**Kick-off: main thruster for lake and reservoir survey vehicles**

A national water authority surveys deep lakes and dam reservoirs with autonomous underwater vehicles. It is tendering for their main drive: an electric thruster with one open propeller and its motor controller built in. We plan for 100 a year.

**Output.** It takes 14 kW at 300 V DC. It must push 2,370 N ahead and 970 N astern with the vehicle at rest, and at least 1,200 N ahead at 5 knots.

**Water.** Fresh water only, down to 850 m. Weed and mooring lines will foul the blades; that must not break the drive.

**Fit.** The vehicle's tail cradle exists. It passes a round body of 145 mm and holds it at two stations 117 mm apart, where fastenings may reach 190 mm across. The cradle takes all thrust and torque. The blades may sweep a 560 mm circle. Overall length is at most 850 mm without the vehicle's plug, and mass in air at most 45 kg, for a two-person lift.

**Connection.** The vehicle's cable ends in a 16-way underwater plug, rated 15 A a contact, which arrives on the thruster's axis from ahead. It brings the 300 V supply, earth, an isolated 24 V supply and CAN. The vehicle holds the fuse, precharge and contactor. If the plug is pulled live, the bared contacts must fall below 60 V within 1 s.

**Upkeep.** The authority wants 1,000 running hours between overhauls. Its own workshops will renew wearing parts without machine tools. Its inspector witnesses a leak test on every closed unit.

**Our side.** We are a turning and milling shop with a small electronics bench. We have no press tools or plastics moulds, and two fitters build every unit.

The designer's answer:

I start with the water. At 850 m it presses with about 8.3 MPa, and I size for 8.6. The thrust is small beside that: 2,370 N ahead against 70 kN of water on a 102 mm end. So the water decides the walls and joints, and the thrust decides the propeller and its bearings.

**How large a propeller, and how fast**

By momentum theory, the least power for 2,370 N at rest is T^1.5/√(2ρA). A 350 mm propeller round a 145 mm hub needs 9.1 kW ideally, and about 13.6 kW with real blades. That is more shaft power than 14 kW at the plug can give, even before any drag. A 505 mm propeller needs 6.0 kW ideally and about 9 in practice, and it clears the 560 mm circle. I take three blades with a pitch near 180 mm and a top speed of 1,300 r/min.

The blades are cast with the hub in 316, since their twist and sweep would be slow to mill a hundred times a year. At the hub a blade is about 14 mm thick. Its 790 N share, acting 87 mm out, makes 69 N m, or roughly 75 MPa there, and a 5 mm fillet eases the root.

**Torque in a 145 mm tube**

I allow 87 N m at 1,300 r/min, which is 11.8 kW. A frameless motor that fits the bore, 125 mm across with an 80 mm stack, gives 18 N m at 6,500 r/min. Driving directly, the stack would grow to 80 × 87/18 = 387 mm. That adds 307 mm, while leaving out a gear saves only about 50, so the thruster would pass 850 mm.

One planetary stage is enough: an 18-tooth sun, three 27-tooth planets and a fixed 72-tooth ring, ratio 5. Five times 18 is 90 N m, less gear losses. Each sun mesh carries 18 N m/3/13.5 mm = 444 N on 25 mm of face, which is light for module 1.5 in case-hardened 16MnCr5. The sun is cut on the motor shaft. The ring and the carrier are pre-hardened 42CrMo4, so neither distorts in heat treatment after cutting.

**Getting the torque out without a leak**

A shaft through the hull needs a rotating seal at full depth. On a 30 mm shaft the water would also push inward with 6.1 kN, more than twice the thrust. I use a magnetic coupling instead, so that no seal to the water has to slide.

A disc coupling needs a flat wall. At 100 mm across it must be over 10 mm thick to keep the stress that a tube of 3 mm sees. So the coupling is cylindrical: twelve magnets inside, twelve outside, 120 mm long, with a fixed can between them. The magnet faces are 5.7 mm apart. Of that the can takes 3 mm, the running gaps 0.5 mm inside and 0.8 mm outside, and the magnets' skins and resin the rest. I estimate slip near 140 N m when hot, and the controller stops at 130. A fouled blade therefore slips the magnets before it loads the gear further.

The can is titanium grade 5, Ti-6Al-4V. Its bore sees about 151 MPa against a yield near 830. The price is eddy current: about 0.7 kW at full speed, or 5 N m. Grade 2, which we stock, would also hold, with a yield of 275, but it has a third of the resistivity and would lose 2.2 kW, or 16 N m. The thrust washer's waterways pump water through the flooded hub; whether that flow carries 0.7 kW away has to be tested.

The outer magnets and their mild-steel yoke would rust, so they sit potted in a chamber of 316 with O-rings behind its glue lines.

**Carrying the propeller**

The hub runs on two water-lubricated laminate bushes, one over the can's root and one on the spindle that closes the can. Both run on hard-chromed sleeves, so wear never reaches the titanium. The front bush has 0.2 mm radial play, and can wear 0.6 mm more before the rotor touches the can.

Ahead thrust goes from the cone through a washer and runner into the spindle, can, bulkhead, housing and bands. It never passes the gear. Even at 2,550 N, some 8 % over the target, the washer's 5,700 mm² of pads see 0.45 MPa. It may wear 1.5 mm, because the hub stands 2 mm off the hull. The astern washer is only 60 mm across and sees 0.73 MPa at 970 N; the controller holds astern speed to 1,000 r/min.

**Hull, joints and cradle**

Fresh water allows hard-anodised 6061-T6, with no anodes. The housing wall is 9 mm over the drive bay. If it were everywhere as thin as the 5.25 mm under a band-key slot, the hoop stress would be 117 MPa, under half of yield.

Bulkhead, can and spindle screw together behind two O-rings each, and the water presses those joints shut. The front cap must not turn, or it would twist its leads. It is pushed in, clocked by a pin and locked by a nylon cord fed through a window.

Friction alone is a poor grip on a hull that shrinks at depth. Each clamp band therefore lies 1 mm deep in a groove, whose flanks take the thrust at about 2.6 MPa. Four keys between the lugs take the torque: 87 N m/4/69.5 mm = 313 N each, and 504 N when the coupling slips at 140 N m. The cradle holds the bands by their lugs.

**Motor and drive in one bore**

Two skirted plates are dowelled to the stator and tied by three long screws. The fitters can then build, wire and spin the motor on the bench. The housing, at 140 °C, shrinks onto it, which also gives its heat a short way to the water. A locating bearing in the rear plate and a spring-loaded floating one in the front plate carry the shaft.

The drive's base is curved to the bore and slid in 0.6 mm high, so that its thermal paste stays on. A brass wedge over a bow then presses it down with about 2 kN. Six 83 A transistors are screwed to this base on alumina pads, and so is the diode in the supply, which makes about 47 A × 1.2 V = 56 W of heat. The supply draws 47 A, which over five contacts a pole is 9.4 A each.

The motor's leads reach out of the housing's mouth, and the cap's leads have loops, so everything is plugged by hand before the cap closes. No wire crosses a moving joint.

**Building and opening it**

The motor goes in first, then carrier and bulkhead, the grease, the inner rotor, and the can with its spindle. Drive and cap follow at the other end. The finished hub is fed over the can by a screw jig, because the magnets pull hard. For service the retainer and tail washer come off and the same jig draws the hub. The rear sleeve is only clamped; the front one, the bushes and the thrust washers are bonded, so renewing them takes heat. The motor's lip seal lies deepest: hub, can, inner rotor, bulkhead and drive must all come off before the rear plate can be drawn out with the rotor.

**Where it stands against the brief**

- Supply, 14 kW at 300 V: to be tested. At 47 A the contacts have room, but the bridge, its capacitors and the diode must show that they keep cool.
- 2,370 N ahead at rest: to be tested. The blades need about 69 N m, the can takes 5 and drag 6: 80 against 87 continuous. A can of grade 2 would take 16, and those 91 N m would leave the thrust about 4 % short. Ti-6Al-4V is dearer and not in our stock. The estimate is good to 10 %, so the tank still decides.
- 970 N astern: to be tested at 1,000 r/min.
- 1,200 N at 5 knots: about 1,600 expected, to be tested. The fine pitch costs speed: thrust fades to nothing near 9.5 knots.
- 850 m: to be tested. Housing and can hold against yield on paper. The can, 141 mm of it free, would buckle near 2.42 × 114 GPa × (3/99.4)^2.5/(0.91 × 1.34) = 36 MPa, and the housing later. The front cap, bored for connector and port, still has to be worked out.
- Cradle: met, with a 145 mm body, bands 117 mm apart and lugs and screws within 170 mm of the 190 allowed.
- Propeller circle: met, 505 mm of 560.
- Length: met, 762 mm of 850.
- Mass: met. I carry 33.7 kg; adding up the pieces comes nearer 37, against a limit of 45.
- Plug: met in place and count, on the axis with 10 contacts for 300 V, 2 for earth and 4 for 24 V and CAN. The pin layout has to be agreed with the authority.
- Below 60 V within 1 s: to be tested. With the propeller at rest the bus takes 250 Ω × 1.41 mF × ln 5 = 0.57 s, but a motor that still turns feeds it, and bared pins on that bus could give a shock. So a diode parts them from the bus capacitors, and a 33 kΩ resistor bleeds the pins' side. Only leads lie there; even 1 µF would be down in 33 kΩ × 1 µF × ln 5 = 0.05 s, and 1 mA leaking through the hot diode leaves 33 V. The bus can't hand energy back to the vehicle, so the controller brakes gently and stops braking at 380 V, below the capacitors' 450.
- Fouled blades: slip torque to be tested hot and cold, since cold magnets hold harder and load the gear more.
- 1,000 hours: to be tested. The bushes' wear and the motor's lip seal, at 10.9 m/s, are the doubts.
- Renewal without machine tools: not met yet. The front bush needs heat close to the magnet chamber's resin, so it must get a fixing that comes apart cold, or a glue that lets go well before that resin.
- Witnessed leak test: not met yet. The port in the cap reaches motor and drive, but lip seals shut off the gear case and the can, where a leak may not show. Before release each of these two needs a test port of its own; where the ports fit, and how they seal at 850 m, has to be worked out.
- 100 a year with two fitters: build time to be tested on the first units.
- Our shop: no piece needs a press tool or plastics mould. Casting, gear cutting, grinding, welding, hardening, chroming, zinc plating and anodising must be bought in, and their suppliers are still to be found.

The model lacks the two extra test ports and the front bush's new fixing.

One more weakness: bare stainless and titanium sit beside aluminium. The cone, which is only polished, and any deep scratch in the black coat will corrode first, and in seawater quickly. This stays open: the cone must be hard-anodised too, and scratches need a repair coat that the workshops can apply.

design.py (build123d, millimetres) builds the pieces and their assembly, and ends with product, the parts list, where each made piece names the folder of its shop programs. Its other words: bodies: what moves as one, the first standing still; joins: how the copies of a body hold; joints: a tree, each at 0 in the pose drawn; couples: gears, screws, belts and cables; cables: drawn only; order: each copy with the way it comes from, and how far; show: about six seconds of the product at work; stands: false if it is held, hung or bolted down; mounted: what a wall, door or bench holds; planet: wheels on a carrier; part_of: the larger machine; yearly: how many are made in a year; spec: the ratings, loads, sizes and flows of such a product; drives: what moves each axis; tolerances: datums, sizes and fits that matter, by piece. Part 1 of 3:

FILE: design.py
"""Open-propeller AUV thruster, 14 kW at 300 V: built-in drive, brushless motor, 5:1 planetary gear, magnetic coupling.

This is the aluminium version, for fresh water to 850 m; it has no anodes.
"""

import functools
import math

from build123d import *


# ---------------------------------------------------------------- sizes
# X_ sizes are stations along the axis: 0 at the joint between housing and hub, rising toward the connector.
# Round pieces are modelled about their own Z, from their rear face. Angles run from +y toward +z.
AXIS_HEIGHT = 188.8  # the lowest blade tip lies at z = 0
BODY_D = 145
SEAM = 0.3  # edge break where two outer pieces meet
SPIGOT_PLAY, LOOSE_PLAY, KEYED_PLAY = 0.04, 0.12, 0.02  # H7/g6 and H8/e8 pilots, H7/h6 keyed hubs
BEARING_GRIP = 0.006  # k5 seats of the turning inner rings

# The three screwed joints: a fine thread behind two 3 mm O-rings
PITCH = 1.5
CORD, GLAND_W, GLAND_DEPTH, SEAL_PLAY = 3, 4, 2.4, 0.1
SPIGOT_THREAD, SPIGOT_NECK, SPIGOT_L = 11, 14, 30  # from the spigot's nose
GLANDS = (16.5, 23)
SOCKET_LEAD, SOCKET_SEAL, SOCKET_THREAD, SOCKET_L = 2.6, 17, 31, 34  # from the socket's mouth
HULL_JOINT, CAN_JOINT, SPINDLE_JOINT = (133, 130), (102, 100), (92, 88)  # seal bore, thread
THIN_CORD, THIN_GLAND_W, THIN_GLAND_DEPTH = 2, 2.8, 1.55  # O-rings of the gear case and the magnet chamber

# Housing and cap
X_TUBE, X_CAP, X_CAP_RIM, X_NOSE = 6, 396, 400, 417
CAP_FLAT_D = 74
BAY_D = 127
# The cap is pushed in without turning; a pin clocks it, and a nylon cord, fed in through a window underneath, locks it
LOCK_D, LOCK_LAND, LOCK_W, X_LOCK, WINDOW_L, X_CAP_PIN = 135, 10, 3.2, 389, 30, 393.5
CAP_GLANDS, X_BAY = (3.5, 10), X_CAP - SPIGOT_L - 0.2
STEM_D, STEM_PITCH, STEM_L = 25.4, 1.814, 19  # 1-14 UNS bulkhead connector stem
PORT_R, PORT_ANGLE, X_PORT, PORT_D, PORT_THREAD = 47, -40, 404, 16, 8  # M8 x 1 vacuum test port; it also takes the eye that draws the cap
EARTH_R, EARTH_ANGLE, EARTH_HOLE_DEPTH, EARTH_TAP_DEPTH = 22, -90, 11, 8.5  # M4 earth screw inside the cap
X_LEADS = X_NOSE - STEM_L

# Planetary gear
MODULE, SUN_TEETH, PLANET_TEETH, RING_TEETH, BACKLASH = 1.5, 18, 27, 72, 0.08
RATIO = 1 + RING_TEETH / SUN_TEETH
ORBIT_R = MODULE * (SUN_TEETH + PLANET_TEETH) / 2
X_GEAR, GEAR_W = 41, 25
X_GEAR_END = X_GEAR + GEAR_W
CAGE_D, PIN_D, PLANET_WASHER, PLANET_FLOAT = 19, 15, 1, 0.1  # needle cage K 15 x 19 x 24, washers AS 1528
CARRIER_D, X_CARRIER, CHEEK_T, PILLAR_D, PILLAR_R = 98, 31, 7, 20, 37
X_CARRIER_FACE = X_GEAR - PLANET_WASHER - PLANET_FLOAT
X_CHEEK = X_GEAR_END + PLANET_WASHER + PLANET_FLOAT
BOLT_R = 59.75
RING_SCREWS, RING_DOWELS = ([a + 180 / RING_TEETH for a in angles] for angles in (range(0, 360, 60), (20, 160)))  # each behind a tooth
# The ring is centred on the rear plate and screwed down; then its dowel holes are drilled and reamed through both
DOWEL_D, DOWEL_L, SMALL_DOWEL_D, SMALL_DOWEL_L = 4, 16, 3, 8

# Motor: the skirts of its two plates are dowelled and tied to the stator, so that it is built, wired and run on the bench
X_REAR_PLATE, X_RIM, X_STACK, STACK_L, END_TURNS, END_TURNS_D = 86, 92, 116, 80, 18, 104
SKIRT_BORE, TIE_R, TIE_SCREW, TIE_SCREWS, TIE_DOWELS = 108, 58, 5, (90, 210, 330), (30, 150, 270)
X_STACK_END = X_STACK + STACK_L
STATOR_D, STATOR_BORE, ROTOR_D, ROTOR_SEAT_D, SHRINK = 125, 74, 72, 30, 0.1
X_FRONT_PLATE, X_BASE = 217, 227
LIP_SEAL, X_LIP_SEAL = (32, 45, 7), 80
OUTPUT_SEAL, X_OUTPUT_SEAL = (30, 47, 7), 8.5
SENSE_MAGNET_D, SENSE_MAGNET_L, HOLDER_D, HOLDER_STEM_D, HOLDER_STEM_L = 8, 3, 12, 6, 8

# Ball bearings: bore, outside, width, station of the rear face
B6907, B6204 = (35, 55, 10, 92), (20, 47, 14, 203)
B6205, B6005, B6002 = (25, 52, 15, 9), (25, 47, 12, -29), (15, 32, 9, -225)
# Circlips: seat, groove, thickness, free rim, station of the rear face (DIN 471 on shafts, DIN 472 in bores)
CLIP_35, CLIP_30 = (35, 33, 1.5, 40, B6907[3] - 1.5), (ROTOR_SEAT_D, 28.6, 1.5, 35.5, X_STACK_END)
CLIP_55, CLIP_52 = (55, 58, 2, 49, B6907[3] + B6907[2]), (52, 55, 2, 46, B6205[3] + B6205[2])
# DIN 6885 A keys: width, height, length, depth in the shaft, shaft, station of the middle
ROTOR_KEY, CORE_KEY, HUB_KEY = (8, 7, 50, 4, ROTOR_SEAT_D, 156), (8, 7, 32, 4, 24, -46.5), (4, 4, 20, 2.5, 134, -122)

# Magnetic coupling: 12 poles, north and south in turn; slips at 140 N m when hot
POLES, POLE_ARC, MAGNET_T, MAGNET_L, X_MAGNET = 12, 20, 6, 120, -167
X_MAGNET_END = X_MAGNET + MAGNET_L
INNER_MAGNET_BORE, OUTER_MAGNET_BORE = 82, 105.4
MAGNET_GLUE, MAGNET_ROOM, MAGNET_END = 0.1, 0.2, 0.5  # under a magnet, between it and its skin, and at its end; all filled with epoxy
CORE_D, CORE_BORE, X_CORE, X_CORE_WEB = INNER_MAGNET_BORE - 2 * MAGNET_GLUE, 74, X_MAGNET - MAGNET_END, -65
CORE_HOLES, CORE_HOLE_D, CORE_HOLE_R = 8, 16, 27.5
SKIN, SKIN_LAP, BOND = 0.5, 5, 0.05  # stainless sheath and liner; the glue line of turned seats
SHEATH_D = INNER_MAGNET_BORE + 2 * (MAGNET_T + MAGNET_ROOM)  # inside
LINER_D, X_LINER, X_LINER_END = OUTER_MAGNET_BORE - 2 * MAGNET_ROOM, -177, -39.5  # outside
LINER_LEAD, LINER_LEAD_L = 0.35, 1.3  # a 15 degree lead-in at each end, for its O-ring
YOKE_BORE, YOKE_D = OUTER_MAGNET_BORE + 2 * (MAGNET_T + MAGNET_GLUE), 126
CAN_BORE, CAN_D, CAN_ROOT_D, X_CAN, X_CAN_HOOK = 96.4, 102.4, 108, -206, -182
BULKHEAD_HOLES, BULKHEAD_HOLE_D, BULKHEAD_HOLE_R, X_FILLER = 8, 16, 36, 10

# Hub
X_RING_FACE, X_RING, X_HUB, X_TAPER, X_TAIL, X_END = -2, -12, -135, -178, -276, -291  # the gap to the housing lets the ahead washer wear by 1.5
TAIL_D = 110
FLUTES, FLUTE_R, FLUTE_D, FLUTE_ANGLE, X_FLUTE = 12, 62.5, 9, 20.5, -195
LIP_CUT_D, LIP_CUT_R, X_LIP_CUT = 6, 65, -206  # cuts back the feather edge where a flute closes
HUB_BORE, HUB_MOUTH, X_HUB_STEP = HUB_KEY[4], 135, -38  # stepped, so that the propeller goes on one way only
X_SLEEVE, WAIST_D, RING_PILOT_D, RING_THREAD = -183, 129.5, 129, 128
X_CONE_SHOULDER = X_SLEEVE - 0.3  # stands off the sleeve, so that the cone's screws clamp the propeller against the front ring
X_CONE_FLOOR, SPINDLE_D, COLLAR_D, RUNNER_D = -246, 28, 70, 100
FRONT_JOURNAL_D, FRONT_BUSH_D, FRONT_BUSH_L, FRONT_PLAY = 112, 120, 24, 0.4
REAR_JOURNAL_D, REAR_BUSH_D, REAR_PLAY = 32, 40, 0.3
WASHER_SINK, END_FLOAT, WASHER_PIN_R, TAIL_PIN_R = 2, 0.6, 25, 10
X_COLLAR, X_RUNNER, X_TAIL_WASHER, X_RETAINER = -237, -242, -279, -284
TAIL_WASHER_D, RETAINER_D, RETAINER_THREAD, RETAINER_SHANK = 60, 40, 12, 22
STOP_PIN_L, STOP_PIN_DEPTH, STOP_PIN_HOLE = 10, 7.5, 4.1  # keep the runner and the tail washer from turning
FRONT_WATERWAYS, REAR_WATERWAYS, WATERWAY_D, WATERWAY_DEPTH = 12, 6, 6, 2
PADS, PAD_GAP, PAD_GAP_DEPTH, RAMP_W, RAMP_DROP = 8, 4, 3, 12, 0.05  # each thrust pad rises from its waterway, and draws in a wedge of water
SPANNER_D, SPANNER_DEPTH, CAN_HOOK_DEPTH = 5, 5, 3.5  # spanner holes

# Blade sections: height over the axis, sweep, station, chord, pitch angle, thickness
BLADES, BLADE_ANGLE, ROOT_FILLET = 3, 80.5, 5
KEY_TURN = 180  # the keyway lies between two blades
BLADE = [
    (60, 0, -79, 45, 23, 15.5),
    (80, -1, -77.5, 52, 19.5, 13.5),
    (100, 2.5, -75.5, 60, 16.5, 11.5),
    (120, 10, -73.5, 68, 14, 9.5),
    (140, 21, -71.7, 75.5, 11.6, 7.8),
    (159, 34.5, -69.8, 82.5, 9.8, 6.5),
    (178.5, 51, -68, 87.5, 8.4, 5.5),
    (193.5, 64.5, -66.5, 87, 7.7, 5),
    (205, 75.5, -65.3, 81.5, 7.2, 4.6),
    (214, 84.5, -64.4, 71, 7, 4.2),
    (220, 90.5, -63.8, 58, 6.9, 3.8),
    (224, 94.5, -63.4, 43, 6.8, 3.3),
    (226.5, 97, -63.1, 27, 6.8, 2.8),
    (227.7, 98.5, -63, 12, 6.8, 2.2),
]
EDGE_SHARE = 0.42  # thickness of the rounded edges over that of the section
CAMBER = 0.02  # each section arches ahead by this share of its chord, so that the blades still pull under way
FOOT_HALF, FOOT_STEP, X_FOOT, FOOT_L = 21, 0.7, -108, 62  # the low step on each side of a blade's root

# Clamp bands
X_BANDS, BAND_W, BAND_T, BAND_ANGLE, BAND_GAP = (134, 251), 10, 1.5, 30, 4
LUG_R, LUG_H, LUG_NOSE, BAND_SCREW = 78, 9, 5, 5
BAND_SEAT_D, BAND_SEAT_W = 140.5, BAND_W + 0.2  # each band lies 1 deep in a groove, whose flanks take the thrust
BAND_KEY_W, BAND_SLOT_DEPTH = 6, 1.5  # the lugs are screwed hard on a key, which stands in a slot of that groove and takes the torque
STRIP_W, STRIP_T, STRIP_SQUEEZE = 6, 1.5, 0.3  # rubber, shut in under each band, keeps 1 kN in it as the hull shrinks at depth

# Drive; heights are from the axis, places on the boards from their middle
BOARD_L, BOARD_T = 125, 2
X_BOARD = 298.5
BASE_L, BASE_W, Z_BASE, Z_BASE_DOWEL, Z_BASE_EARTH = X_BAY - X_BASE, 88, -42, -49.5, -48.5
# A wedge on the crown of the bow presses the base on the hull with 2 kN (3 N m on its screw)
BOW_W, BOW_LEG, BOW_R, Z_BOW, BOW_FILLET, BOW_BORE_DEPTH = 20, 7, 62, 41, 10, 8
Z_RAMP, Z_WEDGE_SCREW, WEDGE_W, WEDGE_TIP, WEDGE_BACK, WEDGE_SCREW, WEDGE_HOLE = 48, 53, 24, -3, 16, 5, 6.6
STANDOFF_L, POST_L = 12, 60
Z_POWER = Z_BASE + STANDOFF_L
Z_CONTROL = Z_POWER + BOARD_T + POST_L
POWER_SHAPE, CONTROL_SHAPE = (84, 68, 26, 36), (100, 66, 31, 76)  # width, width and length of the waist, length between its shoulders
STANDOFFS = [(x, y) for x in (-56, 56) for y in (-18, 18)]
POSTS = [(x, y) for x in (-56, 56) for y in (-32, 32)]
LEGS, FET_ROW, FET_HOLE, FET_PITCH, FET_PAD_T = (-30, 0, 30), 8, 19, 5.45, 1
FETS = [(x, side * FET_ROW, 90 - 90 * side) for side in (1, -1) for x in LEGS]
DIODE = (-40, 0, 90)  # the supply's, in the transistors' package; it lies between two standoffs
CAPACITORS, CAPACITOR_D, CAPACITOR_L, CAPACITOR_PITCH = (-35, 0, 35), 30, 50, 10
PTC_PLACE, PTC_D, PTC_T, PTC_PITCH = (30, 24), 13.5, 7, 5
BLEEDER_PLACE, BLEEDER_L, BLEEDER_W, BLEEDER_PITCH, BLEEDER_LEAD = (30, -24), 22, 9, 30, 0.6
ENCODER_D, ENCODER_T, ENCODER_LIFT, ENCODER_HOLE_R = 52, 1.6, 4, 15.5
PHASE_WAYS, SENSOR_WAY, WAY_D = [(45, -20), (48, -10), (49, 0)], (-47, 10), 7
SPRING_WASHER_T, TERMINAL_T, TERMINAL_L, BARREL_D = 0.5, 0.8, 15, 5
# Keyed, latching connectors: poles, pitch, pin hole, socket width, socket depth, depth with the plug, socket length, whether it lies on its side
POWER_2, POWER_3 = ((n, 9, 3.5, 9, 12, 21, 9 * n, True) for n in (2, 3))
PA_2, PA_4, PA_6, PA_12 = ((n, 2, 0.8, 4.5, 6, 8, 2 * n + 1.9, n < 12) for n in (2, 4, 6, 12))
SOCKET_FLOOR = 2
# Their places: kind, x, y, angle. All that are plugged in the hull face its mouth.
PHASE_SOCKET, SUPPLY_SOCKET, GATE_SOCKET = (POWER_3, 56, 0, -90), (POWER_2, 56, 6, 90), (PA_12, -33, -31, 0)
SENSOR_SOCKET, CONTROL_ENCODER_SOCKET, SIGNAL_SOCKET = (PA_2, 58, -8.5, 90), (PA_6, 58, -19.5, 90), (PA_4, 58, -44, 90)
ENCODER_SOCKET = (PA_6, -20, 0, 90)

# Bulkhead connector and its locking sleeve
X_HEX, X_SLEEVE_BACK, X_SLEEVE_STEP, X_SLEEVE_MOUTH = 423, 435, 456, 471
HEX_AF, INSERT_D, X_INSERT_FACE, CONTACT_D, CONTACT_L = 38, 41, 455, 3, 14
GRIP_D, MOUTH_D, MOUTH_BORE, GRIP_RIBS = 56, 52, 45, 12
CONTACT_RINGS = ((5, 7), (12, 15.5))  # count, radius; the last place is the guide pin's
GUIDE_ANGLE, GUIDE_D, X_GUIDE = 250, 4, 470


# ---------------------------------------------------------------- helpers
BELOW, ABOVE = (Align.CENTER, Align.CENTER, Align.MAX), (Align.CENTER, Align.CENTER, Align.MIN)


def polar(r, angle):
    return r * math.cos(math.radians(angle)), r * math.sin(math.radians(angle))


def circle_of(r, count, start=0):
    return [polar(r, start + 360 * k / count) for k in range(count)]


class Turned:
    """The half section of a round piece.

    corners: (diameter, station) or (diameter, station, break), from the rear face along the outside and back through
    the bore; a positive break is a chamfer, a negative one a radius. grooves: (root diameter, from, to).
    threads: (male, diameter, pitch, from, to). All are kept with z measured from the rear face, x0.
    """

    def __init__(self, corners, grooves=(), bore_grooves=(), threads=()):
        self.x0 = min(c[1] for c in corners)
        self.length = round(max(c[1] for c in corners) - self.x0, 4)
        span = lambda a, b: sorted((self.z(a), self.z(b)))
        self.grooves = [(d, *span(a, b)) for d, a, b in grooves]
        self.bore_grooves = [(d, *span(a, b)) for d, a, b in bore_grooves]
        self.threads = [(male, d, pitch, *span(a, b)) for male, d, pitch, a, b in threads]
        spots = [Vector(c[0] / 2, self.z(c[1])) for c in corners]
        self.outline = []  # (radius, z, radius of the arc that leads here)
        for k, (here, corner) in enumerate(zip(spots, corners)):
            size = corner[2] if len(corner) > 2 else 0
            back, on = (spots[k - 1] - here).normalized(), (spots[(k + 1) % len(spots)] - here).normalized()
            leg = size if size >= 0 else -size / math.tan(math.acos(back.dot(on)) / 2)
            arc = math.copysign(size, on.cross(back).Z) if size < 0 else 0
            for spot, radius in [(here + back * leg, 0), (here + on * leg, arc)][: 2 if size else 1]:
                self.outline.append((round(spot.X, 4), round(spot.Y, 4), radius))

    def z(self, station):
        return round(station - self.x0, 4)

    def section(self):
        with BuildSketch(Plane.XZ) as half:
            with BuildLine():
                for a, b in zip(self.outline, self.outline[1:] + self.outline[:1]):
                    if b[2]:
                        RadiusArc(a[:2], b[:2], -b[2])
                    else:
                        Line(a[:2], b[:2])
            make_face()
            for grooves, side in ((self.grooves, Align.MIN), (self.bore_grooves, Align.MAX)):
                for d, z0, z1 in grooves:
                    with Locations((d / 2, z0)):
                        Rectangle(CORD, z1 - z0, align=(side, Align.MIN), mode=Mode.SUBTRACT)
        return half.sketch

    def listed_threads(self):
        return [thread(male, d, pitch, (0, 0, z0), (0, 0, z1)) for male, d, pitch, z0, z1 in self.threads]


def thread(male, d, pitch, start, end):
    return {"male": male, "d": d, "pitch": pitch, "from": list(start), "to": list(end)}


def ring_of(bore, d, x0, x1, edge=0.3):
    return Turned([(bore, x0, edge), (d, x0, edge), (d, x1, edge), (bore, x1, edge)])


def spigot(joint, shoulder, way):
    """Corners from nose to shoulder, grooves and thread of a sealed spigot that points along way."""
    seal, d = joint
    x = lambda from_nose: shoulder + way * (SPIGOT_L - from_nose)
    corners = [(d, x(0), 1.2), (d, x(SPIGOT_NECK)), (seal - SEAL_PLAY, x(SPIGOT_NECK), 0.3), (seal - SEAL_PLAY, shoulder)]
    grooves = [(d - 2.4, x(SPIGOT_THREAD), x(SPIGOT_NECK)), *((seal - 2 * GLAND_DEPTH, x(g), x(g + GLAND_W)) for g in GLANDS)]
    return corners, grooves, [(True, d, PITCH, x(0), x(SPIGOT_THREAD))]


def socket(joint, mouth, way, depth=SOCKET_L):
    """Corners from the mouth inward, relief and thread of the bore that takes such a spigot."""
    seal, d = joint
    x = lambda from_mouth: mouth + way * from_mouth
    corners = [(seal + 1.4, mouth), (seal, x(SOCKET_LEAD)), (seal, x(SOCKET_SEAL)), (d, x(SOCKET_SEAL)), (d, x(depth))]
    return corners, [(d + 0.5, x(SOCKET_THREAD), x(SOCKET_L))], [(False, d, PITCH, x(SOCKET_SEAL), x(SOCKET_THREAD))]


def gland_stations(shoulder, way, glands=GLANDS):
    return [shoulder + way * (SPIGOT_L - g - GLAND_W / 2) for g in glands]


def groove_at(root, x, width=THIN_GLAND_W):
    return (root, x - width / 2, x + width / 2)


def clip_groove(clip, spare):
    """The groove of a circlip, 0.15 wider than the clip on the side that spare points to."""
    _, groove, thick, _, x = clip
    return (groove, x + min(0.15 * spare, 0), x + thick + max(0.15 * spare, 0))


def drilled(d, depth, top, down=True):
    """A blind hole with the drill's point, entering at z = top."""
    way = -1 if down else 1
    with BuildPart() as hole:
        with BuildSketch(Plane.XZ):
            corners = [(0, top), (d / 2, top), (d / 2, top + way * depth), (0, top + way * (depth + 0.18 * d))]
            Polygon(*corners[::way], align=None)
        revolve(axis=Axis.Z)
    return hole.part


def keyseat(key, piece):
    width, _, length, depth, shaft, x = key
    with BuildSketch(Plane.YZ.offset(shaft / 2 - depth)) as seat:
        with Locations((0, piece.z(x))):
            SlotOverall(length, width, rotation=90)
    return seat.sketch


def keyway_top(key):
    _, height, _, depth, shaft, _ = key
    return shaft / 2 - depth + height + 0.3


def gap_flank(teeth, internal=False):
    """One flank of the 20 degree involute tooth gap that lies on +X, as (radius, angle) from the inside out."""
    pitch_r, side = MODULE * teeth / 2, -1 if internal else 1
    base_r = pitch_r * math.cos(math.radians(20))
    inner, outer = sorted((pitch_r - side * 1.25 * MODULE, pitch_r + side * (MODULE + 0.2)))
    involute = lambda r: math.tan(a := math.acos(min(base_r / r, 1))) - a
    half = lambda r: math.degrees((math.pi * MODULE / 2 + BACKLASH) / (2 * pitch_r) + side * (involute(r) - involute(pitch_r)))
    start = max(inner, base_r)
    radii = [inner] * (inner < start) + [start + (outer - start) * (k / 5) ** 1.5 for k in range(6)]
    return [(r, half(r)) for r in radii]


def tooth_gaps(teeth, internal=False):
    """An outer gear has a tooth on +X, the ring a gap."""
    flank = gap_flank(teeth, internal)
    with BuildSketch() as gap:
        with BuildLine():
            for side in (1, -1):
                points = [polar(r, side * a) for r, a in flank]
                Spline(*points[-6:])
                if len(points) > 6:
                    Line(*points[:2])
            for r, a in (flank[0], flank[-1]):
                ThreePointArc(polar(r, -a), (r, 0), polar(r, a))
        make_face()
    with BuildSketch() as gaps:
        with PolarLocations(0, teeth, start_angle=0 if internal else 180 / teeth):
            add(gap.sketch)
    return gaps.sketch


def revolved(piece):
    with BuildPart() as part:
        revolve(piece.section(), axis=Axis.Z)
    return part.part


# ---------------------------------------------------------------- pressure hull
rear_bore, rear_relief, rear_thread = socket(HULL_JOINT, X_TUBE, 1)
STATOR_SEAT_D, X_LOCK_LAND = STATOR_D - SHRINK, X_CAP - LOCK_LAND
HOUSING = Turned(
    [rear_bore[0], (BODY_D, X_TUBE, SEAM), (BODY_D, X_CAP, SEAM), (LOCK_D, X_CAP, 0.5), (LOCK_D, X_LOCK_LAND - 0.5), (HULL_JOINT[0], X_LOCK_LAND - 4),
     (HULL_JOINT[0], X_BAY), (BAY_D, X_BAY, 0.5), (BAY_D, X_BASE - 1), (STATOR_SEAT_D, X_BASE - 1, 0.3), (STATOR_SEAT_D, X_RIM, 0.3), (BAY_D, X_RIM),
     (BAY_D, X_TUBE + SOCKET_L + SOCKET_LEAD), (BAY_D + 1.3, X_TUBE + SOCKET_L), *rear_bore[:0:-1]],
    grooves=[groove_at(BAND_SEAT_D, x, BAND_SEAT_W) for x in X_BANDS],
    bore_grooves=rear_relief + [groove_at(LOCK_D + LOCK_W, X_LOCK, LOCK_W)], threads=rear_thread)
BAND_SLOT_W, BAND_SLOT_R = BAND_GAP + 0.3, BAND_SEAT_D / 2 - BAND_SLOT_DEPTH
NOTCH_L, WINDOW_R = 2 * (X_CAP - X_CAP_PIN) + LOCK_W, LOCK_D / 2 - 2


def make_housing():
    """The band keys lie on X, the notch for the cap's pin on +X, and the cord's window on -Y."""
    with BuildPart() as housing:
        revolve(HOUSING.section(), axis=Axis.Z)
        for side in (1, -1):
            with BuildSketch(Plane.YZ.offset(side * BAND_SLOT_R)):
                with Locations(*((0, HOUSING.z(x)) for x in X_BANDS)):
                    SlotOverall(BAND_W, BAND_SLOT_W, rotation=90)
            extrude(amount=side * 2 * BAND_SLOT_DEPTH, mode=Mode.SUBTRACT)
        with BuildSketch(Plane.YZ.offset(WINDOW_R)):
            with Locations((0, HOUSING.length)):
                SlotOverall(NOTCH_L, LOCK_W, rotation=90)
        extrude(amount=BODY_D / 2 - WINDOW_R, mode=Mode.SUBTRACT)
        with BuildSketch(Plane.XZ.offset(WINDOW_R)):
            with Locations((0, HOUSING.z(X_LOCK))):
                SlotOverall(WINDOW_L, LOCK_W)
        extrude(amount=BODY_D / 2 - WINDOW_R + 1, mode=Mode.SUBTRACT)
    return housing.part


CAP_SPIGOT_D, CAP_LAND_D = HULL_JOINT[0] - SEAL_PLAY, LOCK_D - 2 * SEAL_PLAY
FRONT_CAP = Turned(
    [(114, X_CAP - SPIGOT_L, 1), (CAP_SPIGOT_D, X_CAP - SPIGOT_L, 1), (CAP_SPIGOT_D, X_LOCK_LAND), (CAP_LAND_D, X_LOCK_LAND, 0.3), (CAP_LAND_D, X_CAP),
     (BODY_D, X_CAP, SEAM), (BODY_D, X_CAP_RIM, -3), (CAP_FLAT_D, X_NOSE, -10), (STEM_D, X_NOSE), (STEM_D, X_LEADS), (60, X_LEADS), (114, X_CAP - 9)],
    grooves=[*(groove_at(HULL_JOINT[0] - 2 * GLAND_DEPTH, x, GLAND_W) for x in gland_stations(X_CAP, -1, CAP_GLANDS)), groove_at(LOCK_D - LOCK_W, X_LOCK, LOCK_W)],
    threads=[(False, STEM_D, STEM_PITCH, X_LEADS, X_NOSE)])
EARTH_HOLE, CAP_PIN_ANGLE, CAP_PIN_DEPTH = polar(EARTH_R, EARTH_ANGLE - PORT_ANGLE), BAND_ANGLE - PORT_ANGLE, 4.5


def make_front_cap():
    with BuildPart() as cap:
        revolve(FRONT_CAP.section(), axis=Axis.Z)
        with Locations((PORT_R, 0, FRONT_CAP.z(X_PORT))):
            Cylinder(PORT_D / 2, X_NOSE - X_PORT, align=ABOVE, mode=Mode.SUBTRACT)
            Cylinder(PORT_THREAD / 2, 20, align=BELOW, mode=Mode.SUBTRACT)
        with Locations(EARTH_HOLE):
            add(drilled(4, EARTH_HOLE_DEPTH, FRONT_CAP.z(X_LEADS), down=False), mode=Mode.SUBTRACT)
        with Locations((0, 0, FRONT_CAP.z(X_CAP_PIN))), PolarLocations(CAP_LAND_D / 2, 1, start_angle=CAP_PIN_ANGLE):
            add(drilled(SMALL_DOWEL_D, CAP_PIN_DEPTH + 0.5, 0), rotation=(0, 90, 0), mode=Mode.SUBTRACT)
    return cap.part


can_spigot, can_grooves, can_thread = spigot(CAN_JOINT, 0, -1)
hull_spigot, hull_grooves, hull_thread = spigot(HULL_JOINT, X_TUBE, 1)
BULKHEAD = Turned(  # only its rim lies outside
    [(B6005[1], -SPIGOT_L, 0.5), *can_spigot, (BODY_D, 0, SEAM), (BODY_D, X_TUBE, SEAM), *hull_spigot[::-1],
     (116, X_TUBE + SPIGOT_L, 0.5), (116, X_CARRIER - 2), (B6205[1], X_CARRIER - 2, 0.5), (B6205[1], B6205[3]), (B6005[1], B6205[3], 0.3)],
    grooves=can_grooves + hull_grooves, bore_grooves=[clip_groove(CLIP_52, 1)], threads=can_thread + hull_thread)
FILLER = polar(BULKHEAD_HOLE_R, 90)  # the gear case is filled and drained through the floor of one spanner hole


def make_bulkhead():
    with BuildPart() as bulkhead:
        revolve(BULKHEAD.section(), axis=Axis.Z)
        with PolarLocations(BULKHEAD_HOLE_R, BULKHEAD_HOLES):  # lighten it and take the pin spanner
            Cylinder(BULKHEAD_HOLE_D / 2, BULKHEAD.z(X_FILLER), align=ABOVE, mode=Mode.SUBTRACT)
        with Locations(FILLER):
            Hole(PORT_THREAD / 2)
    return bulkhead.part


root_bore, root_relief, root_thread = socket(CAN_JOINT, 0, -1)
end_bore, _, end_thread = socket(SPINDLE_JOINT, X_CAN, 1, SOCKET_THREAD)
CAN = Turned(
    [end_bore[0], (CAN_D, X_CAN, 0.3), (CAN_D, -SOCKET_L - 3), (CAN_ROOT_D, -SOCKET_L - 1), (CAN_ROOT_D, 0, 0.3), *root_bore,
     (CAN_BORE, -SOCKET_L, 0.3), (CAN_BORE, X_CAN + SOCKET_THREAD), *end_bore[:0:-1]],
    bore_grooves=root_relief, threads=root_thread + end_thread)


def make_can():
    with BuildPart() as can:
        revolve(CAN.section(), axis=Axis.Z)
        with Locations((0, 0, CAN.z(X_CAN_HOOK))), PolarLocations(CAN_D / 2, 2):  # for a hook spanner, where the wall is thick
            add(drilled(SPANNER_D, CAN_HOOK_DEPTH, 0), rotation=(0, 90, 0), mode=Mode.SUBTRACT)
    return can.part


plug_spigot, plug_grooves, plug_thread = spigot(SPINDLE_JOINT, X_CAN, 1)
X_SOCKET, X_SOCKET_FLOOR = B6002[3] + B6002[2] + 1, B6002[3] - 6
X_HOOK_HOLE, X_JOURNAL_END = X_COLLAR + 8, X_TAIL_WASHER - END_FLOAT
X_SPINDLE_END = X_JOURNAL_END + 0.3  # short of its journal, so that the retainer clamps journal and runner
SPINDLE = Turned(  # closes the can and carries the cone
    [(0, X_SPINDLE_END), (SPINDLE_D, X_SPINDLE_END, 0.8),
     (SPINDLE_D, X_COLLAR, -0.8), (COLLAR_D, X_COLLAR, 0.5), (COLLAR_D, X_CAN - 13), (CAN_D, X_CAN - 4), (CAN_D, X_CAN, 0.3), *plug_spigot[::-1],
     (76, X_CAN + SPIGOT_L, 0.5), (76, X_CAN + 5), (46, X_SOCKET), (B6002[1], X_SOCKET, 0.5), (B6002[1], B6002[3] - 1), (25, B6002[3] - 1), (25, X_SOCKET_FLOOR), (0, X_SOCKET_FLOOR)],
    grooves=plug_grooves, threads=plug_thread)
TAIL_HOLE_DEPTH, TAIL_TAP_DEPTH = 26, 21
RUNNER_PINS, TAIL_PINS = circle_of(WASHER_PIN_R, 2, 90), circle_of(TAIL_PIN_R, 2, 90)


def make_spindle():
    with BuildPart() as spindle:
        revolve(SPINDLE.section(), axis=Axis.Z)
        with Locations((0, 0, SPINDLE.z(X_HOOK_HOLE))), PolarLocations(COLLAR_D / 2, 2):
            add(drilled(SPANNER_D, SPANNER_DEPTH, 0), rotation=(0, 90, 0), mode=Mode.SUBTRACT)
        add(drilled(RETAINER_THREAD - PITCH, TAIL_HOLE_DEPTH, 0, down=False), mode=Mode.SUBTRACT)
        Cylinder(RETAINER_THREAD / 2, TAIL_TAP_DEPTH, align=ABOVE, mode=Mode.SUBTRACT)
        for places, x in ((RUNNER_PINS, X_COLLAR), (TAIL_PINS, X_SPINDLE_END)):
            with Locations(*places):
                add(drilled(DOWEL_D, STOP_PIN_DEPTH + 1, SPINDLE.z(x), down=False), mode=Mode.SUBTRACT)
    return spindle.part


# ---------------------------------------------------------------- motor and gear
X_SEAL_SEAT, X_REAR_HUB, SKIRT_D, X_RIM_SEAL, POCKET_FILLET = X_LIP_SEAL - 3, CLIP_55[4] + 5, STATOR_SEAT_D - 0.2, X_RIM - 4.5, 2
REAR_PLATE = Turned(
    [(112, X_GEAR_END, 0.3), (BAY_D - SPIGOT_PLAY, X_GEAR_END, 0.5), (BAY_D - SPIGOT_PLAY, X_RIM, 0.3), (SKIRT_D, X_RIM), (SKIRT_D, X_STACK, 0.5),
     (SKIRT_BORE, X_STACK, 0.5), (SKIRT_BORE, X_REAR_HUB), (B6907[1], X_REAR_HUB, 0.5), (B6907[1], B6907[3]), (50, B6907[3], 0.3), (50, X_LIP_SEAL + LIP_SEAL[2] + 0.5),
     (LIP_SEAL[1], X_LIP_SEAL + LIP_SEAL[2] + 0.5, 0.5), (LIP_SEAL[1], X_LIP_SEAL), (39, X_LIP_SEAL), (39, X_SEAL_SEAT), (112, X_SEAL_SEAT)],
    grooves=[groove_at(BAY_D - 2 * THIN_GLAND_DEPTH, X_RIM_SEAL)], bore_grooves=[clip_groove(CLIP_55, 1)])
REAR_POCKET, FRONT_POCKET = (66, X_REAR_PLATE, X_REAR_HUB), (57, X_FRONT_PLATE, B6204[3])  # round the hub, for the end turns: hub, floor, top
PLATE_HOLE_DEPTH, PLATE_TAP_DEPTH, DOWEL_DEPTH = 14, 11.5, 9


def winding_room(plate, pocket):
    hub, floor, top = pocket
    room = Turned([(hub, floor, -POCKET_FILLET), (SKIRT_BORE, floor, -POCKET_FILLET), (SKIRT_BORE, top), (hub, top)])
    return Pos(0, 0, plate.z(room.x0)) * room.section()


def make_rear_plate():
    with BuildPart() as plate:
        revolve(REAR_PLATE.section(), axis=Axis.Z)
        revolve(winding_room(REAR_PLATE, REAR_POCKET), axis=Axis.Z, mode=Mode.SUBTRACT)
        for r, d, screws, dowels, face in ((BOLT_R, 4, RING_SCREWS, RING_DOWELS, 0), (TIE_R, TIE_SCREW, TIE_SCREWS, TIE_DOWELS, REAR_PLATE.length)):
            with Locations(*(polar(r, a) for a in screws)):
                add(drilled(d, PLATE_HOLE_DEPTH, face, down=face > 0), mode=Mode.SUBTRACT)
            with Locations(*(polar(r, a) for a in dowels)):
                add(drilled(DOWEL_D, DOWEL_DEPTH, face, down=face > 0), mode=Mode.SUBTRACT)
    return plate.part


X_SPRING_SEAT = B6204[3] + B6204[2] + 3
FRONT_PLATE = Turned(
    [(SKIRT_BORE, X_STACK_END, 0.5), (STATOR_SEAT_D - SPIGOT_PLAY, X_STACK_END, 0.5), (STATOR_SEAT_D - SPIGOT_PLAY, X_BASE, 0.8),
     (24, X_BASE, 0.3), (24, X_SPRING_SEAT), (B6204[1], X_SPRING_SEAT), (B6204[1], B6204[3], 0.8), (SKIRT_BORE, B6204[3])])
FRONT_PLATE_HOLES = {
    "tie": (TIE_SCREW + 0.3, [polar(TIE_R, a) for a in TIE_SCREWS]),
    "lead": (WAY_D, [*PHASE_WAYS, SENSOR_WAY]),
    "base": (DOWEL_D, [(0, Z_BASE_DOWEL)]),
    "encoder": (3, circle_of(ENCODER_HOLE_R, 3)),
}


def make_front_plate():
    with BuildPart() as plate:
        revolve(FRONT_PLATE.section(), axis=Axis.Z)
        revolve(winding_room(FRONT_PLATE, FRONT_POCKET), axis=Axis.Z, mode=Mode.SUBTRACT)
        for d, places in FRONT_PLATE_HOLES.values():
            with Locations(*places):
                Hole(d / 2)
        with Locations(*(polar(TIE_R, a) for a in TIE_DOWELS)):
            add(drilled(DOWEL_D, DOWEL_DEPTH, 0, down=False), mode=Mode.SUBTRACT)
    return plate.part


SUN_D, X_SUN, SUN_W = MODULE * (SUN_TEETH + 2), X_GEAR - 0.5, GEAR_W + 1
X_SHAFT_STEP = B6204[3] + B6204[2] + 0.5
REAR_SEAT_D, FRONT_SEAT_D, OUTPUT_SEAT_D, TIP_SEAT_D = (bearing[0] + BEARING_GRIP for bearing in (B6907, B6204, B6205, B6002))
MOTOR_SHAFT = Turned(
    [(0, X_SUN), (SUN_D, X_SUN, 0.5), (SUN_D, X_SUN + SUN_W), (LIP_SEAL[0] - 2, X_LIP_SEAL - 1.5), (LIP_SEAL[0], X_LIP_SEAL + 1),
     (LIP_SEAL[0], X_LIP_SEAL + LIP_SEAL[2] + 0.5), (REAR_SEAT_D, X_LIP_SEAL + LIP_SEAL[2] + 0.5, 0.5), (REAR_SEAT_D, CLIP_55[4]), (39, CLIP_55[4], 0.3),
     (39, X_STACK, 0.3), (ROTOR_SEAT_D - KEYED_PLAY, X_STACK), (ROTOR_SEAT_D - KEYED_PLAY, B6204[3] - 2.5, 0.8), (26, B6204[3] - 2.5), (26, B6204[3], 0.3),
     (FRONT_SEAT_D, B6204[3]), (FRONT_SEAT_D, X_SHAFT_STEP, 0.5), (HOLDER_STEM_D, X_SHAFT_STEP), (HOLDER_STEM_D, X_SHAFT_STEP - HOLDER_STEM_L - 1),
     (0, X_SHAFT_STEP - HOLDER_STEM_L - 1)],
    grooves=[clip_groove(CLIP_35, -1), clip_groove(CLIP_30, 1)])
HOB_NECK = (22, SUN_W, MOTOR_SHAFT.z(X_LIP_SEAL - 1.5))  # the hob runs out here


def make_motor_shaft():
    with BuildPart() as shaft:
        revolve(MOTOR_SHAFT.section(), axis=Axis.Z)
        with BuildSketch(Plane.XY.offset(HOB_NECK[1])):
            Circle(SUN_D)
            Circle(HOB_NECK[0] / 2, mode=Mode.SUBTRACT)
        extrude(amount=HOB_NECK[2] - HOB_NECK[1], mode=Mode.SUBTRACT)
        extrude(tooth_gaps(SUN_TEETH), amount=SUN_W, dir=(0, 0, 1), mode=Mode.SUBTRACT)
        extrude(keyseat(ROTOR_KEY, MOTOR_SHAFT), amount=ROTOR_KEY[1], dir=(1, 0, 0), mode=Mode.SUBTRACT)
    return shaft.part


X_SENSE_MAGNET, MAGNET_POCKET_D = X_BASE - SENSE_MAGNET_L / 2, SENSE_MAGNET_D + 2 * BOND
MAGNET_HOLDER = Turned(  # keeps the encoder's magnet off the steel shaft, which would short its field
    [(0, X_SHAFT_STEP - HOLDER_STEM_L), (HOLDER_STEM_D - BOND, X_SHAFT_STEP - HOLDER_STEM_L, 0.5), (HOLDER_STEM_D - BOND, X_SHAFT_STEP), (HOLDER_D, X_SHAFT_STEP, 0.3),
     (HOLDER_D, X_BASE, 0.3), (MAGNET_POCKET_D, X_BASE), (MAGNET_POCKET_D, X_SENSE_MAGNET), (0, X_SENSE_MAGNET)])


def make_magnet_holder():
    return revolved(MAGNET_HOLDER)


PLANET = ring_of(CAGE_D, MODULE * (PLANET_TEETH + 2), X_GEAR, X_GEAR_END, 0.5)


def make_planet():
    with BuildPart() as planet:
        revolve(PLANET.section(), axis=Axis.Z)
        extrude(tooth_gaps(PLANET_TEETH), amount=GEAR_W, dir=(0, 0, 1), mode=Mode.SUBTRACT)
    return planet.part


RING_GEAR = ring_of(MODULE * (RING_TEETH - 2), BAY_D - LOOSE_PLAY, X_GEAR, X_GEAR_END, 0.5)


def make_ring_gear():
    with BuildPart() as ring:
        revolve(RING_GEAR.section(), axis=Axis.Z)
        extrude(tooth_gaps(RING_TEETH, internal=True), amount=GEAR_W, dir=(0, 0, 1), mode=Mode.SUBTRACT)
        for angles, d in ((RING_SCREWS, 4.5), (RING_DOWELS, DOWEL_D)):
            with Locations(*(polar(BOLT_R, a) for a in angles)):
                Hole(d / 2)
    return ring.part


X_STUB, STUB_THREAD = X_CORE_WEB - 29, 20
CARRIER = Turned(
    [(0, X_STUB), (STUB_THREAD, X_STUB, 1), (STUB_THREAD, X_CORE_WEB + 1), (CORE_KEY[4] - KEYED_PLAY, X_CORE_WEB + 1, 0.5), (CORE_KEY[4] - KEYED_PLAY, B6005[3] + 0.5),
     (OUTPUT_SEAT_D, B6005[3] + 0.5, 0.3), (OUTPUT_SEAT_D, CLIP_52[4]), (31, CLIP_52[4], 0.3), (31, X_CARRIER, -2), (CARRIER_D, X_CARRIER, 0.5),
     (CARRIER_D, X_CHEEK), (0, X_CHEEK)],
    grooves=[(STUB_THREAD - 2.4, X_CORE_WEB - 2, X_CORE_WEB + 1), (B6205[0] - 0.6, CLIP_52[4] - 2, CLIP_52[4])],  # reliefs for the thread and the grinding wheel
    threads=[(True, STUB_THREAD, PITCH, X_STUB, X_CORE_WEB - 2)])
PLANETS, PILLARS = circle_of(ORBIT_R, 3), circle_of(PILLAR_R, 3, 60)
PILLAR_HOLE_DEPTH, PILLAR_TAP_DEPTH = 16, 12


def make_carrier():
    with BuildPart() as carrier:
        revolve(CARRIER.section(), axis=Axis.Z)
        with BuildSketch(Plane.XY.offset(CARRIER.z(X_CARRIER_FACE))):
            Circle(CARRIER_D)
            with Locations(*PILLARS):
                Circle(PILLAR_D / 2, mode=Mode.SUBTRACT)
        extrude(amount=X_CHEEK - X_CARRIER_FACE, mode=Mode.SUBTRACT)
        with Locations(*PLANETS):
            Hole(PIN_D / 2)
        with Locations(*PILLARS):
            add(drilled(6, PILLAR_HOLE_DEPTH, CARRIER.length), mode=Mode.SUBTRACT)
        extrude(keyseat(CORE_KEY, CARRIER), amount=CORE_KEY[1], dir=(1, 0, 0), mode=Mode.SUBTRACT)
    return carrier.part


CHEEK = ring_of(35, CARRIER_D, X_CHEEK, X_CHEEK + CHEEK_T, 0.5)
CHEEK_SINK_D = 13.5


def make_carrier_cheek():
    with BuildPart() as cheek:
        revolve(CHEEK.section(), axis=Axis.Z)
        with Locations(*PLANETS):
            Hole(PIN_D / 2)
        with Locations((0, 0, CHEEK_T)), Locations(*PILLARS):
            CounterSinkHole(3.3, CHEEK_SINK_D / 2, counter_sink_angle=90)
    return cheek.part


PIN_FOOT_D, RACE_D = PIN_D + 0.04, PIN_D - 0.03  # pressed into the carrier; free for the needles and in the cheek
PLANET_PIN = Turned([(0, X_CARRIER), (PIN_FOOT_D, X_CARRIER, 0.8), (PIN_FOOT_D, X_CARRIER_FACE), (RACE_D, X_CARRIER_FACE),
                     (RACE_D, X_CHEEK + CHEEK_T, 0.8), (0, X_CHEEK + CHEEK_T)])
BEARING_SPACER = Turned(  # the output seal runs on it
    [(B6205[0] + 0.1, B6005[3] + B6005[2], 0.3), (OUTPUT_SEAL[0], B6005[3] + B6005[2], 0.3), (OUTPUT_SEAL[0], B6205[3] - 2), (OUTPUT_SEAL[0] - 1.4, B6205[3]),
     (B6205[0] + 0.1, B6205[3], 0.3)])


def make_planet_pin():
    return revolved(PLANET_PIN)


def make_bearing_spacer():
    return revolved(BEARING_SPACER)


# ---------------------------------------------------------------- magnetic coupling
POLE_D = SHEATH_D - 2 * BOND
INNER_CORE = Turned(
    [(CORE_BORE, X_CORE, 0.5), (CORE_D, X_CORE, 0.3), (CORE_D, X_MAGNET_END), (POLE_D, X_MAGNET_END), (POLE_D, X_MAGNET_END + SKIN_LAP, 0.5),
     (38, X_MAGNET_END + SKIN_LAP), (38, B6005[3] - 3), (31, B6005[3]), (CORE_KEY[4], B6005[3], 0.8), (CORE_KEY[4], X_CORE_WEB), (CORE_BORE, X_CORE_WEB, -1)])
CORE_HOLE_PLACES = circle_of(CORE_HOLE_R, CORE_HOLES, 180 / CORE_HOLES)


def make_inner_core():
    with BuildPart() as core:
        revolve(INNER_CORE.section(), axis=Axis.Z)
        with Locations(*CORE_HOLE_PLACES):
            Hole(CORE_HOLE_D / 2)
        with BuildSketch():
            Rectangle(keyway_top(CORE_KEY), CORE_KEY[0], align=(Align.MIN, Align.CENTER))
        extrude(amount=INNER_CORE.length, mode=Mode.SUBTRACT)
    return core.part


TIP_GRIP, PULLER_THREAD, PULLER_HOLE_DEPTH, PULLER_TAP_DEPTH = 0.1, 6, 18, 14  # a puller draws the tip, to reach the core's nut
ROTOR_TIP = Turned(
    [(0, B6002[3]), (TIP_SEAT_D, B6002[3], 0.5), (TIP_SEAT_D, B6002[3] + B6002[2]), (19, B6002[3] + B6002[2], 0.3), (19, X_CORE - SKIN_LAP, -4),
     (POLE_D, X_CORE - SKIN_LAP, 0.5), (POLE_D, X_CORE, 0.3), (CORE_BORE + TIP_GRIP, X_CORE), (CORE_BORE + TIP_GRIP, X_CORE + 10, 0.8),
     (66, X_CORE + 10, 0.5), (66, X_CORE + 2), (0, X_CORE + 2)])


def make_rotor_tip():
    with BuildPart() as tip:
        revolve(ROTOR_TIP.section(), axis=Axis.Z)
        add(drilled(PULLER_THREAD, PULLER_HOLE_DEPTH, 0, down=False), mode=Mode.SUBTRACT)
    return tip.part


SHEATH_L, LINER_L = MAGNET_L + MAGNET_END + 2 * SKIN_LAP, X_LINER_END - X_LINER


def tube(bore, d, length):
    with BuildPart() as part:
        with BuildSketch():
            Circle(d / 2)
            Circle(bore / 2, mode=Mode.SUBTRACT)
        extrude(amount=length)
    return part.part


def make_sheath():
    return tube(SHEATH_D, SHEATH_D + 2 * SKIN, SHEATH_L)


LINER = Turned([(LINER_D - 2 * SKIN, X_LINER), (LINER_D - 2 * LINER_LEAD, X_LINER), (LINER_D, X_LINER + LINER_LEAD_L),
                (LINER_D, X_LINER_END - LINER_LEAD_L), (LINER_D - 2 * LINER_LEAD, X_LINER_END), (LINER_D - 2 * SKIN, X_LINER_END)])


def make_liner():
    return revolved(LINER)


# Yoke and outer magnets lie dry in a chamber of 316: sleeve, liner and front ring, bonded, and sealed by three O-rings
YOKE = ring_of(YOKE_BORE, YOKE_D, X_MAGNET, X_MAGNET_END, 0.5)


def make_yoke():
    return revolved(YOKE)


LINER_SEAT_D, YOKE_SEAT_D, LAND_D, FRONT_LAND_D = LINER_D + 2 * BOND, YOKE_D + 2 * BOND, HUB_BORE - 0.1, HUB_MOUTH - 0.1
X_RING_PILOT, X_RING_THREAD, X_RING_NOSE, X_RING_SEAL = X_RING - 18, X_MAGNET_END + 4, X_MAGNET_END + MAGNET_END, X_RING - 8
LINER_GLANDS = [groove_at(LINER_D + 2 * THIN_GLAND_DEPTH, (a + b) / 2) for a, b in ((X_LINER, X_MAGNET), (X_RING_NOSE, X_LINER_END))]
SLEEVE_WAISTS = [[(LAND_D, a), (WAIST_D, a + 5), (WAIST_D, b - 5), (LAND_D, b)] for a, b in ((X_MAGNET, X_HUB - 6), (HUB_KEY[5] + 13, X_MAGNET_END - 2))]

OUTER_SLEEVE = Turned(
    [(LINER_D - 2 * SKIN, X_SLEEVE, 0.5), (LAND_D, X_SLEEVE, 0.5), *SLEEVE_WAISTS[0], *SLEEVE_WAISTS[1], (LAND_D, X_HUB_STEP + 0.5), (FRONT_LAND_D, X_HUB_STEP + 1.5),
     (FRONT_LAND_D, X_RING, 0.3), (RING_PILOT_D + 1.2, X_RING), (RING_PILOT_D, X_RING - SOCKET_LEAD), (RING_PILOT_D, X_RING_PILOT - 1), (RING_THREAD, X_RING_PILOT - 1),
     (RING_THREAD, X_MAGNET_END), (YOKE_SEAT_D + 0.2, X_MAGNET_END), (YOKE_SEAT_D, X_MAGNET_END - 1), (YOKE_SEAT_D, X_MAGNET),
     (LINER_SEAT_D, X_MAGNET, 0.5), (LINER_SEAT_D, X_LINER), (LINER_D - 2 * SKIN, X_LINER)],
    bore_grooves=[(RING_THREAD + 0.5, X_MAGNET_END, X_RING_THREAD - 1), LINER_GLANDS[0]], threads=[(False, RING_THREAD, PITCH, X_RING_THREAD - 1, X_RING_PILOT - 1)])
KEY_ANGLE = BLADE_ANGLE + KEY_TURN
FLUTE_PLACES, SLEEVE_HOLES = circle_of(FLUTE_R, FLUTES), circle_of(FLUTE_R, FLUTES, FLUTE_ANGLE - KEY_ANGLE)
SLEEVE_HOLE_DEPTH, SLEEVE_TAP_DEPTH = 12, 9.5


def make_outer_sleeve():
    with BuildPart() as sleeve:
        revolve(OUTER_SLEEVE.section(), axis=Axis.Z)
        with Locations(*SLEEVE_HOLES):
            add(drilled(4, SLEEVE_HOLE_DEPTH, 0, down=False), mode=Mode.SUBTRACT)
        extrude(keyseat(HUB_KEY, OUTER_SLEEVE), amount=HUB_KEY[1], dir=(1, 0, 0), mode=Mode.SUBTRACT)
    return sleeve.part


X_FRONT_BUSH = X_RING_FACE - FRONT_BUSH_L
RING_SPANNER_R = 66
FRONT_RING = Turned(  # its flange is the narrow ring ahead of the hub
    [(LINER_SEAT_D, X_RING_NOSE, 0.5), (YOKE_D - 2.5, X_RING_NOSE, 0.5), (YOKE_D - 2.5, X_RING_THREAD), (RING_THREAD, X_RING_THREAD, 1.2),
     (RING_THREAD, X_RING_PILOT), (RING_PILOT_D - LOOSE_PLAY, X_RING_PILOT, 0.4), (RING_PILOT_D - LOOSE_PLAY, X_RING),
     (BODY_D, X_RING, SEAM), (BODY_D, X_RING_FACE, SEAM), (FRONT_BUSH_D, X_RING_FACE, 0.5), (FRONT_BUSH_D, X_FRONT_BUSH),
     (FRONT_BUSH_D - 2, X_FRONT_BUSH), (FRONT_BUSH_D - 2, X_LINER_END), (LINER_SEAT_D, X_LINER_END)],
    grooves=[(RING_THREAD - 2.4, X_RING_PILOT - 3, X_RING_PILOT), groove_at(RING_PILOT_D - 2 * THIN_GLAND_DEPTH, X_RING_SEAL)], bore_grooves=LINER_GLANDS[1:],
    threads=[(True, RING_THREAD, PITCH, X_RING_THREAD, X_RING_PILOT - 3)])


def make_front_ring():
    with BuildPart() as ring:
        revolve(FRONT_RING.section(), axis=Axis.Z)
        with PolarLocations(RING_SPANNER_R, 2):
            add(drilled(SPANNER_D, SPANNER_DEPTH, FRONT_RING.length), mode=Mode.SUBTRACT)
    return ring.part


# ---------------------------------------------------------------- propeller, cone and wet bearings
HUB_L = X_RING - X_HUB


def blade_plane(row):
    """The plane of a blade section: its x lies along the chord, its y points ahead."""
    height, sweep, station, _, angle, _ = row
    return Plane((height, sweep, station - X_HUB), x_dir=(0, *polar(1, angle)), z_dir=(1, 0, 0))


def blade_section(row):
    chord, thick = row[3], row[5]
    nose = EDGE_SHARE * thick / 2
    end = chord / 2 - nose
    crown = {s: thick / 2 + s * CAMBER * chord for s in (1, -1)}  # of the back (1) and the driving face (-1)
    lean = {s: 2 * math.atan((crown[s] - nose) / end) for s in crown}
    x, y = {s: end + nose * math.sin(lean[s]) for s in crown}, {s: nose * math.cos(lean[s]) for s in crown}
    with BuildSketch(blade_plane(row)) as section:
        with BuildLine():
            for s in crown:
                ThreePointArc((s * x[s], s * y[s]), (0, s * crown[s]), (-s * x[s], s * y[s]))
                ThreePointArc((-s * x[s], s * y[s]), (-s * chord / 2, 0), (-s * x[-s], -s * y[-s]))
        make_face()
    return section.sketch


@functools.cache
def blade():
    with BuildPart() as part:
        loft([blade_section(row) for row in BLADE])
    return part.part


@functools.cache
def propeller_body(bore, stock):
    """Hub and blades, with that bore and so much stock on each end."""
    r = BODY_D / 2
    foot = math.degrees(math.asin(FOOT_HALF / r))
    with BuildPart() as propeller:
        with Locations((0, 0, -stock)):
            Cylinder(r, HUB_L + 2 * stock, align=ABOVE, rotation=(0, 0, 180 / BLADES))
        with PolarLocations(0, BLADES):
            add(blade())
        fillet([e for e in propeller.edges().filter_by(GeomType.BSPLINE) if abs(math.hypot((e @ 0.5).X, (e @ 0.5).Y) - r) < 0.05], ROOT_FILLET)
        with BuildSketch(Plane.XY.offset(X_FOOT - X_HUB)):
            with PolarLocations(0, BLADES):
                for s in (1, -1):
                    step = [polar(r - 1, s * (foot - 4)), polar(r - 1, s * (foot + 1.2)), polar(r + FOOT_STEP, s * foot), polar(r - 0.1, s * (foot - 4))]
                    Polygon(*step[::-s], align=None)
        extrude(amount=FOOT_L, dir=(0, 0, 1))
        Hole(bore / 2)
    return propeller.part


def make_propeller():
    with BuildPart() as propeller:
        add(propeller_body(HUB_BORE, 0))
        with Locations((0, 0, HUB_L)):
            Hole(HUB_MOUTH / 2, X_RING - X_HUB_STEP)
        rims = [e for e in propeller.edges().filter_by(GeomType.CIRCLE) if min(abs(e.center().Z), abs(e.center().Z - HUB_L)) < 1e-6]
        chamfer(rims, SEAM)
        with BuildSketch():
            Rectangle(keyway_top(HUB_KEY), HUB_KEY[0], rotation=KEY_TURN, align=(Align.MIN, Align.CENTER))
        extrude(amount=HUB_L, mode=Mode.SUBTRACT)
    return propeller.part


CONE = Turned(  # hollow, with the seats of the rear bush and both thrust washers
    [(TAIL_WASHER_D, X_TAIL, 0.3), (TAIL_D, X_TAIL, -2), (BODY_D, X_TAPER), (BODY_D, X_HUB, SEAM), (HUB_BORE, X_HUB, 0.5), (HUB_BORE, X_CONE_SHOULDER),
     (112, X_CONE_SHOULDER, 0.5), (112, X_FLUTE - 30), (RUNNER_D + 6, X_CONE_FLOOR, -2), (RUNNER_D, X_CONE_FLOOR, 0.3), (RUNNER_D, X_CONE_FLOOR - WASHER_SINK),
     (REAR_BUSH_D, X_CONE_FLOOR - WASHER_SINK, 0.5), (REAR_BUSH_D, X_TAIL + WASHER_SINK), (TAIL_WASHER_D, X_TAIL + WASHER_SINK)])
WASHER_PINS, WASHER_PIN_L = circle_of(WASHER_PIN_R, 2), 32


def make_cone():
    with BuildPart() as cone:
        revolve(CONE.section(), axis=Axis.Z)
        with Locations(*FLUTE_PLACES):
            Cylinder(FLUTE_D / 2, CONE.z(X_FLUTE), align=ABOVE, mode=Mode.SUBTRACT)
            Cylinder(4.5 / 2, CONE.z(X_CONE_SHOULDER), align=ABOVE, mode=Mode.SUBTRACT)
        with PolarLocations(LIP_CUT_R, FLUTES):
            Cylinder(LIP_CUT_D / 2, CONE.z(X_LIP_CUT), align=ABOVE, mode=Mode.SUBTRACT)
        with Locations(*WASHER_PINS):
            Hole(DOWEL_D / 2)
    return cone.part


# Water-lubricated bushes and thrust washers, bonded with epoxy; the hard-chromed journals and runner that they run on, and the retainer
FRONT_BUSH = ring_of(FRONT_JOURNAL_D + FRONT_PLAY, FRONT_BUSH_D - 2 * BOND, X_FRONT_BUSH, X_RING_FACE, 0.5)
REAR_BUSH = ring_of(REAR_JOURNAL_D + REAR_PLAY, REAR_BUSH_D - 2 * BOND, X_TAIL + WASHER_SINK, X_CONE_FLOOR - WASHER_SINK, 0.5)
FRONT_JOURNAL = ring_of(CAN_ROOT_D + 2 * BOND, FRONT_JOURNAL_D, X_FRONT_BUSH - 1, 0)
REAR_JOURNAL = ring_of(SPINDLE_D + 2 * BOND, REAR_JOURNAL_D, X_JOURNAL_END, X_RUNNER)


def waterway_r(bush):
    return min(r for r, _, _ in bush.outline) + WATERWAY_DEPTH - WATERWAY_D / 2


def wet_bush(bush, waterways):
    with BuildPart() as part:
        revolve(bush.section(), axis=Axis.Z)
        with PolarLocations(waterway_r(bush), waterways):
            Hole(WATERWAY_D / 2)
    return part.part


def make_front_bush():
    return wet_bush(FRONT_BUSH, FRONT_WATERWAYS)


def make_rear_bush():
    return wet_bush(REAR_BUSH, REAR_WATERWAYS)


def make_front_journal():
    return revolved(FRONT_JOURNAL)


def make_rear_journal():
    return revolved(REAR_JOURNAL)


WASHER_BORE, WASHER_PIN_DEPTH = REAR_BUSH_D - 2, 3.5
AHEAD_WASHER = ring_of(WASHER_BORE, RUNNER_D - 2 * BOND, X_CONE_FLOOR - WASHER_SINK, X_RUNNER)  # 0.45 MPa at full thrust; its waterways pump the water that cools the can
